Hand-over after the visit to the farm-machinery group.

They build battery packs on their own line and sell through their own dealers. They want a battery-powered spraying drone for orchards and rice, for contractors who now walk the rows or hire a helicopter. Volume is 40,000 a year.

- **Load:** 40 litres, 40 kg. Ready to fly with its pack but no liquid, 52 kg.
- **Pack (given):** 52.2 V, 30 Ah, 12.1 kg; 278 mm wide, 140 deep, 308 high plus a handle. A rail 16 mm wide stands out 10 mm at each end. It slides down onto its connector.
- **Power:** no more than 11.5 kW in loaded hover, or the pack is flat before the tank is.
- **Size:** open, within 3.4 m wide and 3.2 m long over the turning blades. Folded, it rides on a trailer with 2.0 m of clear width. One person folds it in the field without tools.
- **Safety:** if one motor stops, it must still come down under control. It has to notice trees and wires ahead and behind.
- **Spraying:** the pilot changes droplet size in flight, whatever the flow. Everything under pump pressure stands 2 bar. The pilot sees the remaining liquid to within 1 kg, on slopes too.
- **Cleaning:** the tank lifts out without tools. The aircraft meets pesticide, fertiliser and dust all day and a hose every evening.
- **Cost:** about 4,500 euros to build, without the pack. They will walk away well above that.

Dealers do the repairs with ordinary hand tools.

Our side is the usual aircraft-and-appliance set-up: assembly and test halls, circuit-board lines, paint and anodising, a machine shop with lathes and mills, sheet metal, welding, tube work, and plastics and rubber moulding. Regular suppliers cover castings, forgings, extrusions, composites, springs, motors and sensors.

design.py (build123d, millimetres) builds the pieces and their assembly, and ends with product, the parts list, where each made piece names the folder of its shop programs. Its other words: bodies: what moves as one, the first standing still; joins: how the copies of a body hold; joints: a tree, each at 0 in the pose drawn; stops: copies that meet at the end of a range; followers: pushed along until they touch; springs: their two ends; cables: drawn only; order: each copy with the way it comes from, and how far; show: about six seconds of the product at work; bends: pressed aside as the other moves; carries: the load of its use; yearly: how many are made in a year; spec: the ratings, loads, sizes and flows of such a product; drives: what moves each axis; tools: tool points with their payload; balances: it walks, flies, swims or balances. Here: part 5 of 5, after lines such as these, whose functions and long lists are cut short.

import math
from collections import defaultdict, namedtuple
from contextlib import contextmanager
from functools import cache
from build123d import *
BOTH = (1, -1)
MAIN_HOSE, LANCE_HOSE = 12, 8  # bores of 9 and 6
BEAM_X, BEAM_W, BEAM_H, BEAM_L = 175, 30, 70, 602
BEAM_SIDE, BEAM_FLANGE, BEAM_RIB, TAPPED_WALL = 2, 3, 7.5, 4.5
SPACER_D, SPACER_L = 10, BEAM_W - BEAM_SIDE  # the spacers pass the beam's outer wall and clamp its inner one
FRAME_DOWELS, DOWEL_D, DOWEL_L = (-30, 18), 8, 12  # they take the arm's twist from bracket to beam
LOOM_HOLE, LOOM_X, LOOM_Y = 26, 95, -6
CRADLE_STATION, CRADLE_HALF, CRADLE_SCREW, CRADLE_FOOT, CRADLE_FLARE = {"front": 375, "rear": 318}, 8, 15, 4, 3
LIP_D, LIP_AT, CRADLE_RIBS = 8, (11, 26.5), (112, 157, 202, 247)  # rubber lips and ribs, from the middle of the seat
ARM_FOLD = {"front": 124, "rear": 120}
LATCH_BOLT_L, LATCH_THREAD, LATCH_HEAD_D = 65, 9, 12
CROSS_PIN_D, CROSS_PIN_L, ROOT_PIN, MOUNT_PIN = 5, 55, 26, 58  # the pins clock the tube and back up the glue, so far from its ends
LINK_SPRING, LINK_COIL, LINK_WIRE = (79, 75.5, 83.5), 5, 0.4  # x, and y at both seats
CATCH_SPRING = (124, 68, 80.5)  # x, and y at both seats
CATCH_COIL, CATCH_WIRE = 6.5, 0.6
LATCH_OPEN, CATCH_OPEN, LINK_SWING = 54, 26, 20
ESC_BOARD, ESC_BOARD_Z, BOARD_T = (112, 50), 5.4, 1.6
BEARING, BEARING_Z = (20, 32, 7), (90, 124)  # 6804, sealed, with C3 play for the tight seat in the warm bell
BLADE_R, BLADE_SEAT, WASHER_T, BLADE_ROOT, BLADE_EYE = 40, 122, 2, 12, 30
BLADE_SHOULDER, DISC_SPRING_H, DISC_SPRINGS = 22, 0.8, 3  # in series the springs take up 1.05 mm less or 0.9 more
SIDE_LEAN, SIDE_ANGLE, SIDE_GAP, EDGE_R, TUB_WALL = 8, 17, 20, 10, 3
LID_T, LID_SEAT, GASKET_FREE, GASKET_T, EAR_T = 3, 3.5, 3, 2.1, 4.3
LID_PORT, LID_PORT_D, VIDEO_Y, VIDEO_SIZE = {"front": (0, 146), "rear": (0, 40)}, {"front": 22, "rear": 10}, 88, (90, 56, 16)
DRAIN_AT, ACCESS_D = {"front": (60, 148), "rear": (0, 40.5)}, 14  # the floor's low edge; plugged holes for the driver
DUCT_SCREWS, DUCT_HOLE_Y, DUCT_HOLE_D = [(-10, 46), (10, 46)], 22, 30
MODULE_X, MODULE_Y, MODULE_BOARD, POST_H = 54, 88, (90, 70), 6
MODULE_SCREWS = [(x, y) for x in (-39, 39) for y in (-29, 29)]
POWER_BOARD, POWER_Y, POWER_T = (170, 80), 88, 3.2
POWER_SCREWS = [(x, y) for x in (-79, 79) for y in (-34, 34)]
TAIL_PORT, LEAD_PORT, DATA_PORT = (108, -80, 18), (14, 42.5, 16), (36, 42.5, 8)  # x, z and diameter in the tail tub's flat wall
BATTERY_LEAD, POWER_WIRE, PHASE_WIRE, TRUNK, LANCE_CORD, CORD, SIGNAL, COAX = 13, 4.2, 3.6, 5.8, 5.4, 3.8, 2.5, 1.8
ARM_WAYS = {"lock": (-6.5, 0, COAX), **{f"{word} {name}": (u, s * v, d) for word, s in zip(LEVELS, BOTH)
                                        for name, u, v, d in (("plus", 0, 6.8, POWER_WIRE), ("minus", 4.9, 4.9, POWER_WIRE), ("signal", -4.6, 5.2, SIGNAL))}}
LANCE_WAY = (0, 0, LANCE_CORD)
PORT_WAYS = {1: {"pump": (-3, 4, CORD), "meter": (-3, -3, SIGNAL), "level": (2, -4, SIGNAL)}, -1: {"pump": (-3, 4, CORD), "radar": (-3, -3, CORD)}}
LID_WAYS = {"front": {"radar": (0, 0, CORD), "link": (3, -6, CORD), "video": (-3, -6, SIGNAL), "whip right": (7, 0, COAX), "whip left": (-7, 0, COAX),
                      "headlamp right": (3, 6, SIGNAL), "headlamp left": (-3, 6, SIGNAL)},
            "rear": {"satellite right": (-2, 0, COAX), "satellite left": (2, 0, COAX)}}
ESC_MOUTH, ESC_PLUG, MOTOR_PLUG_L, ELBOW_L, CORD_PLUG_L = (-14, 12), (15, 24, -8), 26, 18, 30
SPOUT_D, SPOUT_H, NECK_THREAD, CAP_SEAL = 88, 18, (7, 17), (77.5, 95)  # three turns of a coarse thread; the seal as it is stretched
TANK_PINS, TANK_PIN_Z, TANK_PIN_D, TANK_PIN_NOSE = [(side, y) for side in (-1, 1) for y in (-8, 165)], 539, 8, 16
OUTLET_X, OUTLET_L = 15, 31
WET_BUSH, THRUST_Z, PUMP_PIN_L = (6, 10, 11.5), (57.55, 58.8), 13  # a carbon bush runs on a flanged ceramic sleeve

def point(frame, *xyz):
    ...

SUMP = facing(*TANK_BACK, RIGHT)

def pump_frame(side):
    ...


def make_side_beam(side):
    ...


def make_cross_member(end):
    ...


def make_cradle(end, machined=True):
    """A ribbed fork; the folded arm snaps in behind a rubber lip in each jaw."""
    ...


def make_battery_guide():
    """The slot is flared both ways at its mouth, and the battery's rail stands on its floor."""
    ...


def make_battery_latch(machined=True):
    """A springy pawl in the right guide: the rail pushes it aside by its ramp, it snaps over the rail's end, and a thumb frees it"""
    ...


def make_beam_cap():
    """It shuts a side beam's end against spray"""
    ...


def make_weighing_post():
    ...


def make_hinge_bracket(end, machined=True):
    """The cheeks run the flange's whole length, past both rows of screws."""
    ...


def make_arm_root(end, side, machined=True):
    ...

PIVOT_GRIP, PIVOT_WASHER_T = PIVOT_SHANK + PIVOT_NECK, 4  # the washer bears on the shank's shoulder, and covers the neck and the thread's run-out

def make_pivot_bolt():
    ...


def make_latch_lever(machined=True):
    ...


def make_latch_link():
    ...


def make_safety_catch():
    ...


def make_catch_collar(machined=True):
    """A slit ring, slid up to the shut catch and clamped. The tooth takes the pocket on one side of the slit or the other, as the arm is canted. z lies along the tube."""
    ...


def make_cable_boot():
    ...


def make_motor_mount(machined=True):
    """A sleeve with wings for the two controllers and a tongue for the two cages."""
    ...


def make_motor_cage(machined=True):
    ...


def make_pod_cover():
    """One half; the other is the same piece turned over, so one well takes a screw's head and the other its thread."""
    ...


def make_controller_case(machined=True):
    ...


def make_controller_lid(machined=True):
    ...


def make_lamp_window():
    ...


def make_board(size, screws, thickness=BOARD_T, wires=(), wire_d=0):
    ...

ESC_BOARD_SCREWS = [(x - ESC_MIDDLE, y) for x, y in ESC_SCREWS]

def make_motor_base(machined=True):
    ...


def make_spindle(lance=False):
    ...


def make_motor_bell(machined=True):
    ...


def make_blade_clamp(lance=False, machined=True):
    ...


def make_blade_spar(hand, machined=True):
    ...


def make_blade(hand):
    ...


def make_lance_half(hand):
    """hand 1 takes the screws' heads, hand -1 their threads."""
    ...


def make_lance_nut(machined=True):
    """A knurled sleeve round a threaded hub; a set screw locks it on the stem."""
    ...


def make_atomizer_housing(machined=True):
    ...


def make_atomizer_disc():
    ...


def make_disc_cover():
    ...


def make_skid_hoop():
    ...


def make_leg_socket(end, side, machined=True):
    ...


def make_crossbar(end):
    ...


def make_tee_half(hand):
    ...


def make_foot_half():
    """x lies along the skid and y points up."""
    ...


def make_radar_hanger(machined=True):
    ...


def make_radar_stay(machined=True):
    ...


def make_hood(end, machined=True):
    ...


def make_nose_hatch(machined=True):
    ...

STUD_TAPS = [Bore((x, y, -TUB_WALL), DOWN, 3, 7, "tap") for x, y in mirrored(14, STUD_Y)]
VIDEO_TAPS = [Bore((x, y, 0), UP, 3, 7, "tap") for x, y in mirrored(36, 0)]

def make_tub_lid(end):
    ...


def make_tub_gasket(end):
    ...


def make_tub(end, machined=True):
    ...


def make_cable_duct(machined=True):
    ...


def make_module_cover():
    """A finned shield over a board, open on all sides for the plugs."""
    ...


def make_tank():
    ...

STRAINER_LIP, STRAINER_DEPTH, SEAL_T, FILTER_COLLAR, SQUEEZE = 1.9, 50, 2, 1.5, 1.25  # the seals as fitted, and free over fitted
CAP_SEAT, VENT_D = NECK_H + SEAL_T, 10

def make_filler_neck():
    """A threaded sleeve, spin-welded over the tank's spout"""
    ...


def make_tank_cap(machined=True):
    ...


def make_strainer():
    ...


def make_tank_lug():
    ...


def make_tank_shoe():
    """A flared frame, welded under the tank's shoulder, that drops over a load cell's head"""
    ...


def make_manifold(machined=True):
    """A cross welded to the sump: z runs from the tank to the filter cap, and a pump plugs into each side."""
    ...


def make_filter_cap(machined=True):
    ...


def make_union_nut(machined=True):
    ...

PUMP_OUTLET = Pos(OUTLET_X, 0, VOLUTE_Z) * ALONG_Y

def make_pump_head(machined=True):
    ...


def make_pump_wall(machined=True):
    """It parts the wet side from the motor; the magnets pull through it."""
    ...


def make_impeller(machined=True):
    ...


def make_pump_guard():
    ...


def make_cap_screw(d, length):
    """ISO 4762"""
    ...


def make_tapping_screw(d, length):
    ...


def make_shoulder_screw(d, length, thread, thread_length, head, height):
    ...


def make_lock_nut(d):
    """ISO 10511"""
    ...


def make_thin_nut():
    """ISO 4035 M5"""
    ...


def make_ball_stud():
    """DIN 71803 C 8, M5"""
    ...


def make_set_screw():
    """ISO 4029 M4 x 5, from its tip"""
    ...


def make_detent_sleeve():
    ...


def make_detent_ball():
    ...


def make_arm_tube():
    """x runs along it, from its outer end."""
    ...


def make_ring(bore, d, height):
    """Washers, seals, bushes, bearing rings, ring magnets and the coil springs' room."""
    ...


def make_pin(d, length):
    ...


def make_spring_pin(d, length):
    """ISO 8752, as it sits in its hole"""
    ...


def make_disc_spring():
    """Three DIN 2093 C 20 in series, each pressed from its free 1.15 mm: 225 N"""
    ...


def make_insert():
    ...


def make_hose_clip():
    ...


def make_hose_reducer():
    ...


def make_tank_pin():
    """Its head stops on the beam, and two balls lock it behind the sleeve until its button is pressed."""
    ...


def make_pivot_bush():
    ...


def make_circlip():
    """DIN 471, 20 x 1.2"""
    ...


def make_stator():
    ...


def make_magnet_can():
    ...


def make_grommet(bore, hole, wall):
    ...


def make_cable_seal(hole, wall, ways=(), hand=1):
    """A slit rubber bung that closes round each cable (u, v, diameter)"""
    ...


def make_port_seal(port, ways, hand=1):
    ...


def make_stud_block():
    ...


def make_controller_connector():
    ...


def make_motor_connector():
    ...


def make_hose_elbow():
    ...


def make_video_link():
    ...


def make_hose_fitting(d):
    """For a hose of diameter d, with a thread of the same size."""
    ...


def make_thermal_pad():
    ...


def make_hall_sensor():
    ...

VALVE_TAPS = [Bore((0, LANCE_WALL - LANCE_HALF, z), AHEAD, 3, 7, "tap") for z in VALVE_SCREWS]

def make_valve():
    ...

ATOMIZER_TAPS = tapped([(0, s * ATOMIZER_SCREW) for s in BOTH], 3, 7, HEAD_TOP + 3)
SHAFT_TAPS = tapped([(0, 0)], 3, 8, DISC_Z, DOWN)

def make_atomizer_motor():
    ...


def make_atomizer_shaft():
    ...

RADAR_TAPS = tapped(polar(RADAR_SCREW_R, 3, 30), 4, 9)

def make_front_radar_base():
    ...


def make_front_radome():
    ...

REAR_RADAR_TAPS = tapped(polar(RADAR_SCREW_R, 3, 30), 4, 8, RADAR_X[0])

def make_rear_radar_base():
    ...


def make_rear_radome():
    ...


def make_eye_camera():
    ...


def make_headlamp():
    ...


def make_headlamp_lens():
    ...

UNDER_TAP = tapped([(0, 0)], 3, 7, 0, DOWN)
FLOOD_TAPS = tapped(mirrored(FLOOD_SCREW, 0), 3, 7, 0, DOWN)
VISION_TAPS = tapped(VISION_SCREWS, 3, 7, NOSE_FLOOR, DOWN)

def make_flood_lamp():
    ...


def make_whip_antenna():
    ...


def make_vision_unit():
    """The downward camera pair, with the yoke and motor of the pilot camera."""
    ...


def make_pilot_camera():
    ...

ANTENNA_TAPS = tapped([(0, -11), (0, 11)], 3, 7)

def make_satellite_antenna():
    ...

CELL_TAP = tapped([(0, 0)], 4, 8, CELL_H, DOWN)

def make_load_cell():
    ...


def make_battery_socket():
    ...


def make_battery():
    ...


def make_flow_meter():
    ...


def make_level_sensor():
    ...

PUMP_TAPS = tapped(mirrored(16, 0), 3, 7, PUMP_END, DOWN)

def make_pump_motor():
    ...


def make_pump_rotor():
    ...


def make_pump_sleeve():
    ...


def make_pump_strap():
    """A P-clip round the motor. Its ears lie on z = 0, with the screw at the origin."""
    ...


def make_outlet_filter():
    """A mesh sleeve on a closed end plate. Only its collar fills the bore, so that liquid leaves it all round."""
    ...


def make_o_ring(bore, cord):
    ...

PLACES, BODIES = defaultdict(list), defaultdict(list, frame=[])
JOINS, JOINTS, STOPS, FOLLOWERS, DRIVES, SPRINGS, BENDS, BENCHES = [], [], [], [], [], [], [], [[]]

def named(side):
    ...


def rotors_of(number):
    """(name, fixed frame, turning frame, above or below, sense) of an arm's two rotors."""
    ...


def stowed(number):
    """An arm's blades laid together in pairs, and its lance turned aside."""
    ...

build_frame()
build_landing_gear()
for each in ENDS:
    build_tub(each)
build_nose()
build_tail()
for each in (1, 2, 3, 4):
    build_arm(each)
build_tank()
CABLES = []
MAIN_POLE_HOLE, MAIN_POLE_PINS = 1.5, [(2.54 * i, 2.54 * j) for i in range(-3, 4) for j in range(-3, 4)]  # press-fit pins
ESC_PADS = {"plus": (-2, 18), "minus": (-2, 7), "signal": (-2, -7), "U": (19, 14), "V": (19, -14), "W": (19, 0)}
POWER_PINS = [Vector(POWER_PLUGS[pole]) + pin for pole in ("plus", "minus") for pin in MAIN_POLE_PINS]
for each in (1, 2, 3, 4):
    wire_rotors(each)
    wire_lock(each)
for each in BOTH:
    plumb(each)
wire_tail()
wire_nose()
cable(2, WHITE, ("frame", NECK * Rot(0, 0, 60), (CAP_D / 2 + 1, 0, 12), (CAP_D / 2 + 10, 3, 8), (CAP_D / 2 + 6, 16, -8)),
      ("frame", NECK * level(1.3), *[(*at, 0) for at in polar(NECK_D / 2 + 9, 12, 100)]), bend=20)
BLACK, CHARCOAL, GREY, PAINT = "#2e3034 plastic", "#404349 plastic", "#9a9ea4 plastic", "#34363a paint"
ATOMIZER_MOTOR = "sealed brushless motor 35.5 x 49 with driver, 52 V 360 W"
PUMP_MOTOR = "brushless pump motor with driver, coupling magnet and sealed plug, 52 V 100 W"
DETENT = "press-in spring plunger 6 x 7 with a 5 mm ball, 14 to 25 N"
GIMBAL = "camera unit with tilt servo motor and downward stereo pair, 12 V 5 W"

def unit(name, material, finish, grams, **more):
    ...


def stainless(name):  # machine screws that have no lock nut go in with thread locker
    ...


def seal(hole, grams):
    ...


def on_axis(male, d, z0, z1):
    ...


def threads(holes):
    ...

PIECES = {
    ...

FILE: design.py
    "Circlip": unit("shaft circlip DIN 471 20 x 1.2, groove 19 x 1.3", "stainless spring steel", "stainless steel", 1.3, flexible=True),
    "Blade washer": unit("ptfe washer M10, 10.5 x 20 x 2", "PTFE", "#d8cfae plastic", 1),
    "Blade bolt": unit("propeller bolt, shoulder 10 x 22, M8 x 9 with locking patch", "stainless steel", "stainless steel", 24, threads=on_axis(True, 8, -BLADE_SHOULDER, -BLADE_SHOULDER - 9)),
    "Latch bolt": unit("shoulder screw 6 x 65, M5, low head", "stainless steel", "stainless steel", 18, threads=on_axis(True, 5, -LATCH_BOLT_L, -LATCH_BOLT_L - LATCH_THREAD)),
    "Pivot bush": unit("flanged composite bush 10 x 12 x 9, flange 18", "steel strip with bronze and PTFE lining", "tin-plated steel", 3.5),
    "Link pin": unit("slotted spring pin ISO 8752 6 x 40", "stainless spring steel", "stainless steel", 5.5),
    "Catch pin": unit("slotted spring pin ISO 8752 4 x 22", "stainless spring steel", "stainless steel", 1.3),
    "Cross pin": unit("slotted spring pin ISO 8752 5 x 55", "stainless spring steel", "stainless steel", 5.2),
    "Ball stud": unit("hardened ball stud DIN 71803 C 8, M5", "stainless steel", "stainless steel", 4.5, threads=on_axis(True, 5, 0, -10)),
    "Detent sleeve": unit(DETENT, "stainless steel", "stainless steel", 0.6),
    "Detent ball": unit(DETENT, "hardened stainless steel", "stainless steel", 0.5),
    "Lock magnet": {"bought": "MAGNET 6x3"},
    "Hall sensor": unit("Hall sensor, 5 mm barrel, open collector, 12 V", "PBT", BLACK, 2),
    "Thermal pad": unit("thermal gap pad 24 x 44 x 4, self-adhesive", "silicone", "#7d9cc0 plastic", 9),
    "Valve": unit("solenoid valve 2/2, 12 V 5 W, closed at rest, 5 mm seat, hose barbs with clips", "PPS with FKM seals", BLACK, 85, threads=threads(VALVE_TAPS)),
    "Atomizer motor": unit(ATOMIZER_MOTOR, "stainless steel", "stainless steel", 200, threads=threads(ATOMIZER_TAPS)),
    "Atomizer shaft": unit(ATOMIZER_MOTOR, "stainless steel", "stainless steel", 11, threads=threads(SHAFT_TAPS)),
    "Front radar base": unit("front phased-array radar, 12 V 15 W", "aluminium", "dark grey paint", 330, threads=threads(RADAR_TAPS)),
    "Front radome": unit("front phased-array radar, 12 V 15 W", "PC", GREY, 270),
    "Rear radar base": unit("rear phased-array radar, 12 V 15 W", "aluminium", PAINT, 300, threads=threads(REAR_RADAR_TAPS)),
    "Rear radome": unit("rear phased-array radar, 12 V 15 W", "PC", GREY, 250),
    "Eye camera": unit("sealed vision camera module, 12 mm barrel, 5 V", "aluminium and glass", BLACK, 6),
    "Headlamp": unit("twin LED headlamp 12 V 6 W", "aluminium", "dark grey paint", 22),
    "Headlamp lens": unit("twin LED headlamp 12 V 6 W", "PC", "chrome", 1),
    "Flood lamp": unit("LED flood lamp 12 V 4 W", "aluminium and PC", GREY, 30, threads=threads(FLOOD_TAPS)),
    "Whip antenna": unit("whip antenna 2.4 / 5.8 GHz", "PC", BLACK, 12, threads=threads(UNDER_TAP)),
    "Vision unit": unit(GIMBAL, "aluminium", PAINT, 150, threads=threads(VISION_TAPS)),
    "Pilot camera": unit(GIMBAL, "aluminium and glass", "dark grey paint", 45),
    "Satellite antenna": unit("RTK GNSS helix antenna, active, 2.2 to 12 V, 15 mA", "PC", GREY, 35, threads=threads(ANTENNA_TAPS)),
    "Load cell": unit("platform load cell 50 kg, 5 V, with cable gland", "aluminium", "aluminium", 28, threads=threads(CELL_TAP)),
    "Battery socket": unit("blade battery connector 60 V 450 A, 700 A for 30 s, three 150 A blades a pole, with signal pins", "PBT and plated copper", BLACK, 190),
    "Battery": unit("flight battery 14S lithium 52.2 V 30 Ah, with protection board, thermistors, fuse and power switch", "aluminium and PC case", "dark grey paint", 12100),
    "Flow meter": unit("two-channel electromagnetic flow meter, 12 V, with quick hose couplings and a sealed plug", "PPS and stainless steel 316", BLACK, 150),
    "Level sensor": unit("capacitive level sensor, open collector, 12 V, with a sealed plug", "PBT", BLACK, 10),
    "Pump motor": unit(PUMP_MOTOR, "aluminium", PAINT, 260, threads=threads(PUMP_TAPS)),
    "Pump rotor": unit(PUMP_MOTOR, "steel and NdFeB", "stainless steel", 70),
    "Pump pin": unit("shoulder screw 4 x 13, M3, with locking patch", "stainless steel 316", "stainless steel", 2.5, threads=on_axis(True, 3, -PUMP_PIN_L, -PUMP_PIN_L - 7)),
    "Pump sleeve": unit("flanged alumina shaft sleeve 4 x 6 x 13, flange 11, lapped", "alumina ceramic", "#f1ede2 plastic", 1),
    "Impeller bush": unit("carbon graphite plain bush 6 x 10 x 11.5", "carbon graphite", "#26272a plastic", 1),
    "Impeller magnet": unit("ring magnet 36 x 14 x 5, eight poles, PPS coated", "NdFeB", BLACK, 30),
    "Pump O-ring": {"bought": "ORING 48x1.5", "material": "rubber FKM"},
    "Spigot O-ring": {"bought": "ORING 17x1.5", "material": "rubber FKM"},
    "Outlet filter": unit("filter sleeve 50 mesh, 21 x 62, with a 29 mm lipped collar and an end plate", "stainless steel 316", "stainless steel", 8),
    "Filter seal": unit("flat sealing ring 29 x 33.5 x 2.5", "rubber FKM", "black rubber", 1),
    "Loom grommet": unit("grommet for a 26 mm hole in 4.5 mm", "rubber EPDM", "black rubber", 2),
    "Arm seal front": seal(DUCT_HOLE_D, 5),
    "Arm seal rear": seal(DUCT_HOLE_D, 5),
    "Port seal right": seal(TAIL_PORT[2], 2),
    "Port seal left": seal(TAIL_PORT[2], 2),
    "Battery lead seal": seal(LEAD_PORT[2], 0.6),
    "Data lead seal": seal(DATA_PORT[2], 0.4),
    "Nose lid seal": seal(LID_PORT_D["front"], 2.5),
    "Tail lid seal": seal(LID_PORT_D["rear"], 0.6),
    "Blind plug": unit("blind grommet for a 14 mm hole in 3 mm", "rubber EPDM", "black rubber", 1),
    "Breather plug": unit("snap-in ePTFE membrane vent for a 14 mm hole in 3 mm, IP67, 4 L/min at 70 mbar", "rubber EPDM", "black rubber", 1),
    "Drain valve": unit("snap-in duckbill drain valve for a 10 mm hole, 6 mm bore", "rubber EPDM", "black rubber", 0.5),
    "Nose gasket": unit("self-adhesive closed-cell foam sealing strip 5 x 3, 930 long", "foam EPDM", "black rubber", 2.3),
    "Tail gasket": unit("self-adhesive closed-cell foam sealing strip 5 x 3, 850 long", "foam EPDM", "black rubber", 2.1),
    "Stud block": unit("insulated terminal block, four M5 studs with nuts, 100 A", "PA66 and plated brass", BLACK, 32, threads=threads(STUD_TAPS)),
    "Controller connector": unit("sealed keyed connector pair, five 100 A and three signal contacts, crimped and clicked in", "PBT and plated copper", BLACK, 32),
    "Motor connector": unit("sealed keyed connector pair, three 100 A contacts, in a snap-in rubber body", "rubber EPDM and plated copper", "black rubber", 14),
    "Lance connector": unit("sealed keyed in-line connector pair 12 x 30, two 12 A and three 2 A contacts", "PBT and plated copper", BLACK, 7),
    "Hose elbow": unit("push-in elbow for 8 mm hose, with FKM seals", "POM", GREY, 5),
    "Video link": unit("sealed vision computer and HD video and control radio, 2.4 / 5.8 GHz, 2 km, five camera inputs, two antenna ports, 12 V 10 W", "aluminium", "aluminium", 150, threads=threads(VIDEO_TAPS)),
    "Atomizer fitting": unit("hose union M8 for 8 x 6 hose, with FKM face seal", "stainless steel 316", "stainless steel", 15, threads=on_axis(True, 8, 0, -9)),
    "Pump fitting": unit("hose union M12 x 1.5 for 12 x 9 hose, with FKM face seal", "POM", BLACK, 5, threads=on_axis(True, 12, 0, -9)),
    "Hose reducer": unit("barbed hose reducer 9 to 6, with two ear clips", "POM", GREY, 5),
    "Hose clip": unit("nylon P-clip 12 mm, 10 wide, M4", "PA6", BLACK, 1),
    "Pump strap": unit("nylon P-clip 52 mm, 15 wide", "PA6", BLACK, 8),
    "Vent valve": unit("snap-in duckbill air inlet valve for a 10 mm hole, 6 mm bore", "rubber FKM", "black rubber", 1),
    "Cradle lip": unit("rubber cord 8 x 16, 70 Shore A", "rubber EPDM", "black rubber", 1),
    "Frame spacer": unit("stainless round spacer M6 x 28, plain, outside 10", "stainless steel", "stainless steel", 10),
    "Frame dowel": unit("slotted spring pin ISO 8752 8 x 12", "stainless spring steel", "stainless steel", 2.8),
    "Tank pin": unit("ball lock pin 8 x 30 with push button, low head and 16 mm nose", "stainless steel", "stainless steel", 35),
    "Tank pin sleeve": unit("stainless round spacer 8.2 x 10, 30 long, plain", "stainless steel", "stainless steel", 6),
    "Disc spring": unit("stack of three stainless disc springs 20 x 10.2 x 0.5 in series, 3.45 high when free and 2.4 as fitted", "stainless spring steel", "stainless steel", 2.7),
    "Pivot washer": unit("thick washer DIN 7349 M8, 8.4 x 21 x 4, 200 HV", "stainless steel", "stainless steel", 9.2),
    "Threaded insert": {"bought": "INSERT M3x3"},
    "Cap seal": unit("flat sealing ring 76 x 95 x 2.5", "rubber FKM", "black rubber", 11),
    "Screw M3x6": stainless("ISO4762 M3x6"),
    "Screw M3x8": stainless("ISO4762 M3x8"),
    "Screw M3x10": stainless("ISO4762 M3x10"),
    "Screw M3x16": stainless("ISO4762 M3x16"),
    "Screw M4x8": stainless("ISO4762 M4x8"),
    "Screw M4x10": stainless("ISO4762 M4x10"),
    "Screw M4x12": stainless("ISO4762 M4x12"),
    "Screw M4x35": stainless("ISO4762 M4x35"),
    "Screw M5x12": stainless("ISO4762 M5x12"),
    "Screw M5x20": stainless("ISO4762 M5x20"),
    "Screw M5x45": stainless("ISO4762 M5x45"),
    "Screw M6x50": stainless("ISO4762 M6x50"),
    "Set screw M4x5": unit("cup point set screw ISO 4029 M4 x 5, with locking patch", "stainless steel", "stainless steel", 0.3, threads=on_axis(True, 4, 0.9, 5)),
    "Tapping screw 2.9x9.5": stainless("TAPPING 2.9x9.5"),
    "Tapping screw 2.9x13": stainless("TAPPING 2.9x13"),
    "Tapping screw 2.9x16": stainless("TAPPING 2.9x16"),
    "Tapping screw 3.5x13": stainless("TAPPING 3.5x13"),
    "Lock nut M3": stainless("ISO10511 M3"),
    "Lock nut M4": stainless("ISO10511 M4"),
    "Lock nut M5": stainless("ISO10511 M5"),
    "Lock nut M8": stainless("ISO10511 M8"),
    "Thin nut M5": unit("thin hexagon nut ISO 4035 M5", "stainless steel", "stainless steel", 0.8, threads=on_axis(False, 5, 0, 2.7)),
}
for each, entry in PIECES.items():
    if "bought" not in entry:
        entry["folder"] = each.lower().replace(" ", "_")


def copies(piece, shape):
    return [frame * shape for frame in PLACES[piece]]


if __name__ == "__main__":
    assembly = Compound(children=[
        *copies("Side beam right", make_side_beam(1)),  # Side beam right
        *copies("Side beam left", make_side_beam(-1)),  # Side beam left
        *copies("Beam cap", make_beam_cap()),  # Beam cap
        *copies("Cross member front", make_cross_member("front")),  # Cross member front
        *copies("Cross member rear", make_cross_member("rear")),  # Cross member rear
        *copies("Cradle front arm", make_cradle("front")),  # Cradle front arm
        *copies("Cradle rear arm", make_cradle("rear")),  # Cradle rear arm
        *copies("Battery guide", make_battery_guide()),  # Battery guide
        *copies("Battery latch", make_battery_latch()),  # Battery latch
        *copies("Weighing post", make_weighing_post()),  # Weighing post
        *copies("Hinge bracket front", make_hinge_bracket("front")),  # Hinge bracket front
        *copies("Hinge bracket rear", make_hinge_bracket("rear")),  # Hinge bracket rear
        *copies("Arm root front right", make_arm_root("front", 1)),  # Arm root front right
        *copies("Arm root front left", make_arm_root("front", -1)),  # Arm root front left
        *copies("Arm root rear left", make_arm_root("rear", -1)),  # Arm root rear left
        *copies("Arm root rear right", make_arm_root("rear", 1)),  # Arm root rear right
        *copies("Pivot bolt", make_pivot_bolt()),  # Pivot bolt
        *copies("Latch lever", make_latch_lever()),  # Latch lever
        *copies("Latch link", make_latch_link()),  # Latch link
        *copies("Link spring", make_ring(LINK_COIL - 2 * LINK_WIRE, LINK_COIL, LINK_SPRING[2] - LINK_SPRING[1])),  # Link spring
        *copies("Safety catch", make_safety_catch()),  # Safety catch
        *copies("Catch spring", make_ring(CATCH_COIL - 2 * CATCH_WIRE, CATCH_COIL, CATCH_SPRING[2] - CATCH_SPRING[1])),  # Catch spring
        *copies("Catch collar", make_catch_collar()),  # Catch collar
        *copies("Cable boot", make_cable_boot()),  # Cable boot
        *copies("Motor mount", make_motor_mount()),  # Motor mount
        *copies("Motor cage", make_motor_cage()),  # Motor cage
        *copies("Pod cover", make_pod_cover()),  # Pod cover
        *copies("Controller case", make_controller_case()),  # Controller case
        *copies("Controller lid", make_controller_lid()),  # Controller lid
        *copies("Controller board", make_board(ESC_BOARD, ESC_BOARD_SCREWS, BOARD_T, [at for name, at in ESC_PADS.items() if name != "signal"], 3.7)),  # Controller board
        *copies("Lamp window", make_lamp_window()),  # Lamp window
        *copies("Motor base", make_motor_base()),  # Motor base
        *copies("Spindle", make_spindle()),  # Spindle
        *copies("Lance spindle", make_spindle(True)),  # Lance spindle
        *copies("Motor bell", make_motor_bell()),  # Motor bell
        *copies("Blade clamp", make_blade_clamp()),  # Blade clamp
        *copies("Blade clamp open", make_blade_clamp(True)),  # Blade clamp open
        *copies("Blade spar anticlockwise", make_blade_spar(1)),  # Blade spar anticlockwise
        *copies("Blade spar clockwise", make_blade_spar(-1)),  # Blade spar clockwise
        *copies("Blade anticlockwise", make_blade(1)),  # Blade anticlockwise
        *copies("Blade clockwise", make_blade(-1)),  # Blade clockwise
        *copies("Lance cover", make_lance_half(1)),  # Lance cover
        *copies("Lance half", make_lance_half(-1)),  # Lance half
        *copies("Lance nut", make_lance_nut()),  # Lance nut
        *copies("Atomizer housing", make_atomizer_housing()),  # Atomizer housing
        *copies("Atomizer disc", make_atomizer_disc()),  # Atomizer disc
        *copies("Disc cover", make_disc_cover()),  # Disc cover
        *copies("Skid hoop", make_skid_hoop()),  # Skid hoop
        *copies("Leg socket front right", make_leg_socket("front", 1)),  # Leg socket front right
        *copies("Leg socket front left", make_leg_socket("front", -1)),  # Leg socket front left
        *copies("Leg socket rear left", make_leg_socket("rear", -1)),  # Leg socket rear left
        *copies("Leg socket rear right", make_leg_socket("rear", 1)),  # Leg socket rear right
        *copies("Crossbar front", make_crossbar("front")),  # Crossbar front
        *copies("Crossbar rear", make_crossbar("rear")),  # Crossbar rear
        *copies("Tee half", make_tee_half(1)),  # Tee half
        *copies("Tee half mirrored", make_tee_half(-1)),  # Tee half mirrored
        *copies("Foot half", make_foot_half()),  # Foot half
        *copies("Radar hanger", make_radar_hanger()),  # Radar hanger
        *copies("Radar stay", make_radar_stay()),  # Radar stay
        *copies("Nose hood", make_hood("front")),  # Nose hood
        *copies("Nose hatch", make_nose_hatch()),  # Nose hatch
        *copies("Nose tub", make_tub("front")),  # Nose tub
        *copies("Nose lid", make_tub_lid("front")),  # Nose lid
        *copies("Tail hood", make_hood("rear")),  # Tail hood
        *copies("Tail tub", make_tub("rear")),  # Tail tub
        *copies("Tail lid", make_tub_lid("rear")),  # Tail lid
        *copies("Cable duct", make_cable_duct()),  # Cable duct
        *copies("Module cover", make_module_cover()),  # Module cover
        *copies("Flight board", make_board(MODULE_BOARD, MODULE_SCREWS)),  # Flight board
        *copies("Spray board", make_board(MODULE_BOARD, MODULE_SCREWS)),  # Spray board
        *copies("Distribution board", make_board(POWER_BOARD, POWER_SCREWS, POWER_T, POWER_PINS, MAIN_POLE_HOLE)),  # Distribution board
        *copies("Tank", make_tank()),  # Tank
        *copies("Filler neck", make_filler_neck()),  # Filler neck
        *copies("Tank cap", make_tank_cap()),  # Tank cap
        *copies("Strainer", make_strainer()),  # Strainer
        *copies("Tank lug", make_tank_lug()),  # Tank lug
        *copies("Tank shoe", make_tank_shoe()),  # Tank shoe
        *copies("Manifold", make_manifold()),  # Manifold
        *copies("Filter cap", make_filter_cap()),  # Filter cap
        *copies("Union nut", make_union_nut()),  # Union nut
        *copies("Pump head", make_pump_head()),  # Pump head
        *copies("Pump wall", make_pump_wall()),  # Pump wall
        *copies("Impeller", make_impeller()),  # Impeller
        *copies("Pump guard", make_pump_guard()),  # Pump guard
        *copies("Arm tube", make_arm_tube()),  # Arm tube
        *copies("Stator", make_stator()),  # Stator
        *copies("Magnet can", make_magnet_can()),  # Magnet can
        *copies("Bearing inner ring", make_ring(BEARING[0], 23.8, BEARING[2])),  # Bearing inner ring
        *copies("Bearing outer ring", make_ring(23.9, *BEARING[1:])),  # Bearing outer ring
        *copies("Circlip", make_circlip()),  # Circlip
        *copies("Blade washer", make_ring(10.5, 20, WASHER_T)),  # Blade washer
        *copies("Blade bolt", make_shoulder_screw(10, BLADE_SHOULDER, 8, 9, 16, 5)),  # Blade bolt
        *copies("Latch bolt", make_shoulder_screw(6, LATCH_BOLT_L, 5, LATCH_THREAD, LATCH_HEAD_D, 3.5)),  # Latch bolt
        *copies("Pivot bush", make_pivot_bush()),  # Pivot bush
        *copies("Link pin", make_spring_pin(6, 40)),  # Link pin
        *copies("Catch pin", make_spring_pin(4, 22)),  # Catch pin
        *copies("Cross pin", make_spring_pin(CROSS_PIN_D, CROSS_PIN_L)),  # Cross pin
        *copies("Ball stud", make_ball_stud()),  # Ball stud
        *copies("Detent sleeve", make_detent_sleeve()),  # Detent sleeve
        *copies("Detent ball", make_detent_ball()),  # Detent ball
        *copies("Lock magnet", make_pin(6, 3)),  # Lock magnet
        *copies("Hall sensor", make_hall_sensor()),  # Hall sensor
        *copies("Thermal pad", make_thermal_pad()),  # Thermal pad
        *copies("Valve", make_valve()),  # Valve
        *copies("Atomizer motor", make_atomizer_motor()),  # Atomizer motor
        *copies("Atomizer shaft", make_atomizer_shaft()),  # Atomizer shaft
        *copies("Front radar base", make_front_radar_base()),  # Front radar base
        *copies("Front radome", make_front_radome()),  # Front radome
        *copies("Rear radar base", make_rear_radar_base()),  # Rear radar base
        *copies("Rear radome", make_rear_radome()),  # Rear radome

        *copies("Eye camera", make_eye_camera()),  # Eye camera
        *copies("Headlamp", make_headlamp()),  # Headlamp
        *copies("Headlamp lens", make_headlamp_lens()),  # Headlamp lens
        *copies("Flood lamp", make_flood_lamp()),  # Flood lamp
        *copies("Whip antenna", make_whip_antenna()),  # Whip antenna
        *copies("Vision unit", make_vision_unit()),  # Vision unit
        *copies("Pilot camera", make_pilot_camera()),  # Pilot camera
        *copies("Satellite antenna", make_satellite_antenna()),  # Satellite antenna
        *copies("Load cell", make_load_cell()),  # Load cell
        *copies("Battery socket", make_battery_socket()),  # Battery socket
        *copies("Battery", make_battery()),  # Battery
        *copies("Flow meter", make_flow_meter()),  # Flow meter
        *copies("Level sensor", make_level_sensor()),  # Level sensor
        *copies("Pump motor", make_pump_motor()),  # Pump motor
        *copies("Pump rotor", make_pump_rotor()),  # Pump rotor
        *copies("Pump pin", make_shoulder_screw(4, PUMP_PIN_L, 3, 7, 8, 2)),  # Pump pin
        *copies("Pump sleeve", make_pump_sleeve()),  # Pump sleeve
        *copies("Impeller bush", make_ring(*WET_BUSH)),  # Impeller bush
        *copies("Impeller magnet", make_ring(14, 36, 5)),  # Impeller magnet
        *copies("Pump O-ring", make_o_ring(48, 1.5)),  # Pump O-ring
        *copies("Spigot O-ring", make_o_ring(17, 1.5)),  # Spigot O-ring
        *copies("Outlet filter", make_outlet_filter()),  # Outlet filter
        *copies("Filter seal", make_ring(29, 33.5, SEAL_T * SQUEEZE)),  # Filter seal
        *copies("Loom grommet", make_grommet(23, LOOM_HOLE, TAPPED_WALL)),  # Loom grommet
        *copies("Arm seal front", make_cable_seal(DUCT_HOLE_D, TUB_WALL, ARM_WAYS.values())),  # Arm seal front
        *copies("Arm seal rear", make_cable_seal(DUCT_HOLE_D, TUB_WALL, [*ARM_WAYS.values(), LANCE_WAY])),  # Arm seal rear
        *copies("Port seal right", make_port_seal(TAIL_PORT, PORT_WAYS[1].values(), -1)),  # Port seal right
        *copies("Port seal left", make_port_seal(TAIL_PORT, PORT_WAYS[-1].values())),  # Port seal left
        *copies("Battery lead seal", make_port_seal(LEAD_PORT, [(0, 0, BATTERY_LEAD)])),  # Battery lead seal
        *copies("Data lead seal", make_port_seal(DATA_PORT, [(0, 0, SIGNAL)])),  # Data lead seal
        *copies("Nose lid seal", make_cable_seal(LID_PORT_D["front"], LID_T, LID_WAYS["front"].values())),  # Nose lid seal
        *copies("Tail lid seal", make_cable_seal(LID_PORT_D["rear"], LID_T, LID_WAYS["rear"].values())),  # Tail lid seal
        *copies("Blind plug", make_cable_seal(ACCESS_D, TUB_WALL)),  # Blind plug
        *copies("Breather plug", make_cable_seal(ACCESS_D, TUB_WALL)),  # Breather plug
        *copies("Drain valve", make_grommet(6, VENT_D, TUB_WALL)),  # Drain valve
        *copies("Nose gasket", make_tub_gasket("front")),  # Nose gasket
        *copies("Tail gasket", make_tub_gasket("rear")),  # Tail gasket
        *copies("Stud block", make_stud_block()),  # Stud block
        *copies("Controller connector", make_controller_connector()),  # Controller connector
        *copies("Motor connector", make_motor_connector()),  # Motor connector
        *copies("Lance connector", make_pin(12, CORD_PLUG_L)),  # Lance connector
        *copies("Hose elbow", make_hose_elbow()),  # Hose elbow
        *copies("Video link", make_video_link()),  # Video link
        *copies("Atomizer fitting", make_hose_fitting(LANCE_HOSE)),  # Atomizer fitting
        *copies("Pump fitting", make_hose_fitting(MAIN_HOSE)),  # Pump fitting
        *copies("Hose reducer", make_hose_reducer()),  # Hose reducer
        *copies("Hose clip", make_hose_clip()),  # Hose clip
        *copies("Pump strap", make_pump_strap()),  # Pump strap
        *copies("Vent valve", make_grommet(6, VENT_D, 3)),  # Vent valve
        *copies("Cradle lip", make_pin(LIP_D, 2 * CRADLE_HALF)),  # Cradle lip
        *copies("Frame spacer", make_ring(6.4, SPACER_D, SPACER_L)),  # Frame spacer
        *copies("Frame dowel", make_spring_pin(DOWEL_D, DOWEL_L)),  # Frame dowel
        *copies("Tank pin", make_tank_pin()),  # Tank pin
        *copies("Tank pin sleeve", make_ring(TANK_PIN_D + 0.2, SPACER_D, BEAM_W)),  # Tank pin sleeve
        *copies("Disc spring", make_disc_spring()),  # Disc spring
        *copies("Pivot washer", make_ring(8.4, 21, PIVOT_WASHER_T)),  # Pivot washer
        *copies("Threaded insert", make_insert()),  # Threaded insert
        *copies("Cap seal", make_ring(*CAP_SEAL, SEAL_T * SQUEEZE)),  # Cap seal
        *copies("Screw M3x6", make_cap_screw(3, 6)),  # Screw M3x6
        *copies("Screw M3x8", make_cap_screw(3, 8)),  # Screw M3x8
        *copies("Screw M3x10", make_cap_screw(3, 10)),  # Screw M3x10
        *copies("Screw M3x16", make_cap_screw(3, 16)),  # Screw M3x16
        *copies("Screw M4x8", make_cap_screw(4, 8)),  # Screw M4x8
        *copies("Screw M4x10", make_cap_screw(4, 10)),  # Screw M4x10
        *copies("Screw M4x12", make_cap_screw(4, 12)),  # Screw M4x12
        *copies("Screw M4x35", make_cap_screw(4, 35)),  # Screw M4x35
        *copies("Screw M5x12", make_cap_screw(5, 12)),  # Screw M5x12
        *copies("Screw M5x20", make_cap_screw(5, 20)),  # Screw M5x20
        *copies("Screw M5x45", make_cap_screw(5, 45)),  # Screw M5x45
        *copies("Screw M6x50", make_cap_screw(6, 50)),  # Screw M6x50
        *copies("Set screw M4x5", make_set_screw()),  # Set screw M4x5
        *copies("Tapping screw 2.9x9.5", make_tapping_screw(2.9, 9.5)),  # Tapping screw 2.9x9.5
        *copies("Tapping screw 2.9x13", make_tapping_screw(2.9, 13)),  # Tapping screw 2.9x13
        *copies("Tapping screw 2.9x16", make_tapping_screw(2.9, 16)),  # Tapping screw 2.9x16
        *copies("Tapping screw 3.5x13", make_tapping_screw(3.5, 13)),  # Tapping screw 3.5x13
        *copies("Lock nut M3", make_lock_nut(3)),  # Lock nut M3
        *copies("Lock nut M4", make_lock_nut(4)),  # Lock nut M4
        *copies("Lock nut M5", make_lock_nut(5)),  # Lock nut M5
        *copies("Lock nut M8", make_lock_nut(8)),  # Lock nut M8
        *copies("Thin nut M5", make_thin_nut()),  # Thin nut M5
    ])


ROTORS = [rotor for number in (1, 2, 3, 4) for rotor, *_ in rotors_of(number)]
SPRAY = [f"{word} {named(side)}" for word in ("pump", "atomizer") for side in BOTH]
RUN = 7 * 360
STOWED = stowed(1) | stowed(2) | stowed(3) | stowed(4)


def each_arm(word, value, numbers=(1, 2, 3, 4)):
    return {f"{word} {number}": value for number in numbers}


product = {
    "name": "Agricultural spraying drone",
    "yearly": 40000,
    "pieces": PIECES,
    "bodies": BODIES,
    "joins": JOINS,
    "joints": sorted(JOINTS, key=lambda joint: joint["on"] != "frame"),
    "stops": STOPS,
    "followers": FOLLOWERS,
    "springs": SPRINGS,
    "bends": BENDS,
    "drives": DRIVES,
    "tools": [{"on": "Tank-1", "at": [0, 90, 520], "payload_kg": 40}],
    "balances": True,
    # 52.2 V: battery (its own switch, fuse and protection; its button cuts all drives), socket, two 50 mm2 silicone leads, M10 terminals on the distribution board;
    #   240 A in loaded hover, 420 A at the motors' rated torque, 635 A for seconds. The battery reports its cells by a CAN lead, and a divider measures the bus.
    # 12 V: three fused converters on the distribution board: 5 A for sensors and video link (3.9 A), 5 A for spray and lamps (2.8 A), and 1 A for the flight computer (0.2 A),
    #   which also draws on the sensors' rail through a diode.
    #   Each radar, the camera, the video link and the lock sensors have a fuse. 5 V and 3.3 V: made on each board.
    # Rotor motors, 8: each on a controller board (sensorless, by phase voltages and currents; from the bus 28 A in hover and 77 A peak, in the phases 43 and 95 A)
    #   by three 10 AWG ETFE wires; two 6 mm2 thin-wall wires from 85 A screw terminals on the distribution board, in front by way of a stud block;
    #   CAN lead from the flight board (front) or through the distribution board (rear). No brakes or encoders.
    #   The controllers cap the speed at 2,200 rpm, and the handset's guarded stop switch cuts all eight by way of the video link.
    # Pumps, 2, and atomizers, 2: drivers built in, 52 V 2 A and 7 A through 3 A and 10 A fuses on the distribution board, speed from the spray board by the spray trunk.
    # Valves, 2: 12 V 0.4 A, switched on the spray board; they share the lance cord (2 x 1 and 3 x 0.25 mm2), and branch off at the atomizer's motor.
    # Flow meter and level sensor: distribution board, spray trunk. Load cells, 3, headlamps and flood lamps: spray board.
    # Front radar, tilt servo, video link, satellite antennas, front arm locks: flight board. Cameras and whips: video link.
    # Rear radar and rear arm locks: distribution board, flight trunk.
    "cables": CABLES,
    "order": BENCHES[0],
    "show": [{"light": True, "seconds": 0.3},
             {"move": {**dict.fromkeys(ROTORS, RUN - 360), **dict.fromkeys(SPRAY, 2 * RUN), "pilot camera": -60}, "seconds": 2.8, "steady": True},
             {"move": {rotor: RUN + STOWED[rotor] for rotor in ROTORS}, "seconds": 0.7},
             {"move": {joint: value for joint, value in STOWED.items() if joint not in ROTORS} | each_arm("catch", CATCH_OPEN), "seconds": 0.6},
             {"move": each_arm("latch", LATCH_OPEN), "seconds": 0.3},
             {"move": each_arm("arm", ARM_FOLD["front"], (1, 2)), "seconds": 0.9},
             {"move": each_arm("arm", ARM_FOLD["rear"], (3, 4)), "seconds": 0.9}],
    "carries": [{"on": ["Load cell-1", "Load cell-2", "Load cell-3"], "newtons": 400}],
    "spec": {"grams": 52000, "volts": 52.2, "watts": 11500, "loads": [{"in": f"Pump head-{count}", "bar": 2} for count in (1, 2)],
             # One pressure for each passage: the tank's head, which the impeller raises to 2 bar
             "flows": [{"of": "water", "bar": 0.05, "in": point(SUMP, 0, 0, -2), "out": point(pump_frame(side) * PUMP_OUTLET, 0, 0, OUTLET_L - 2), "bore": 6} for side in BOTH]},
}
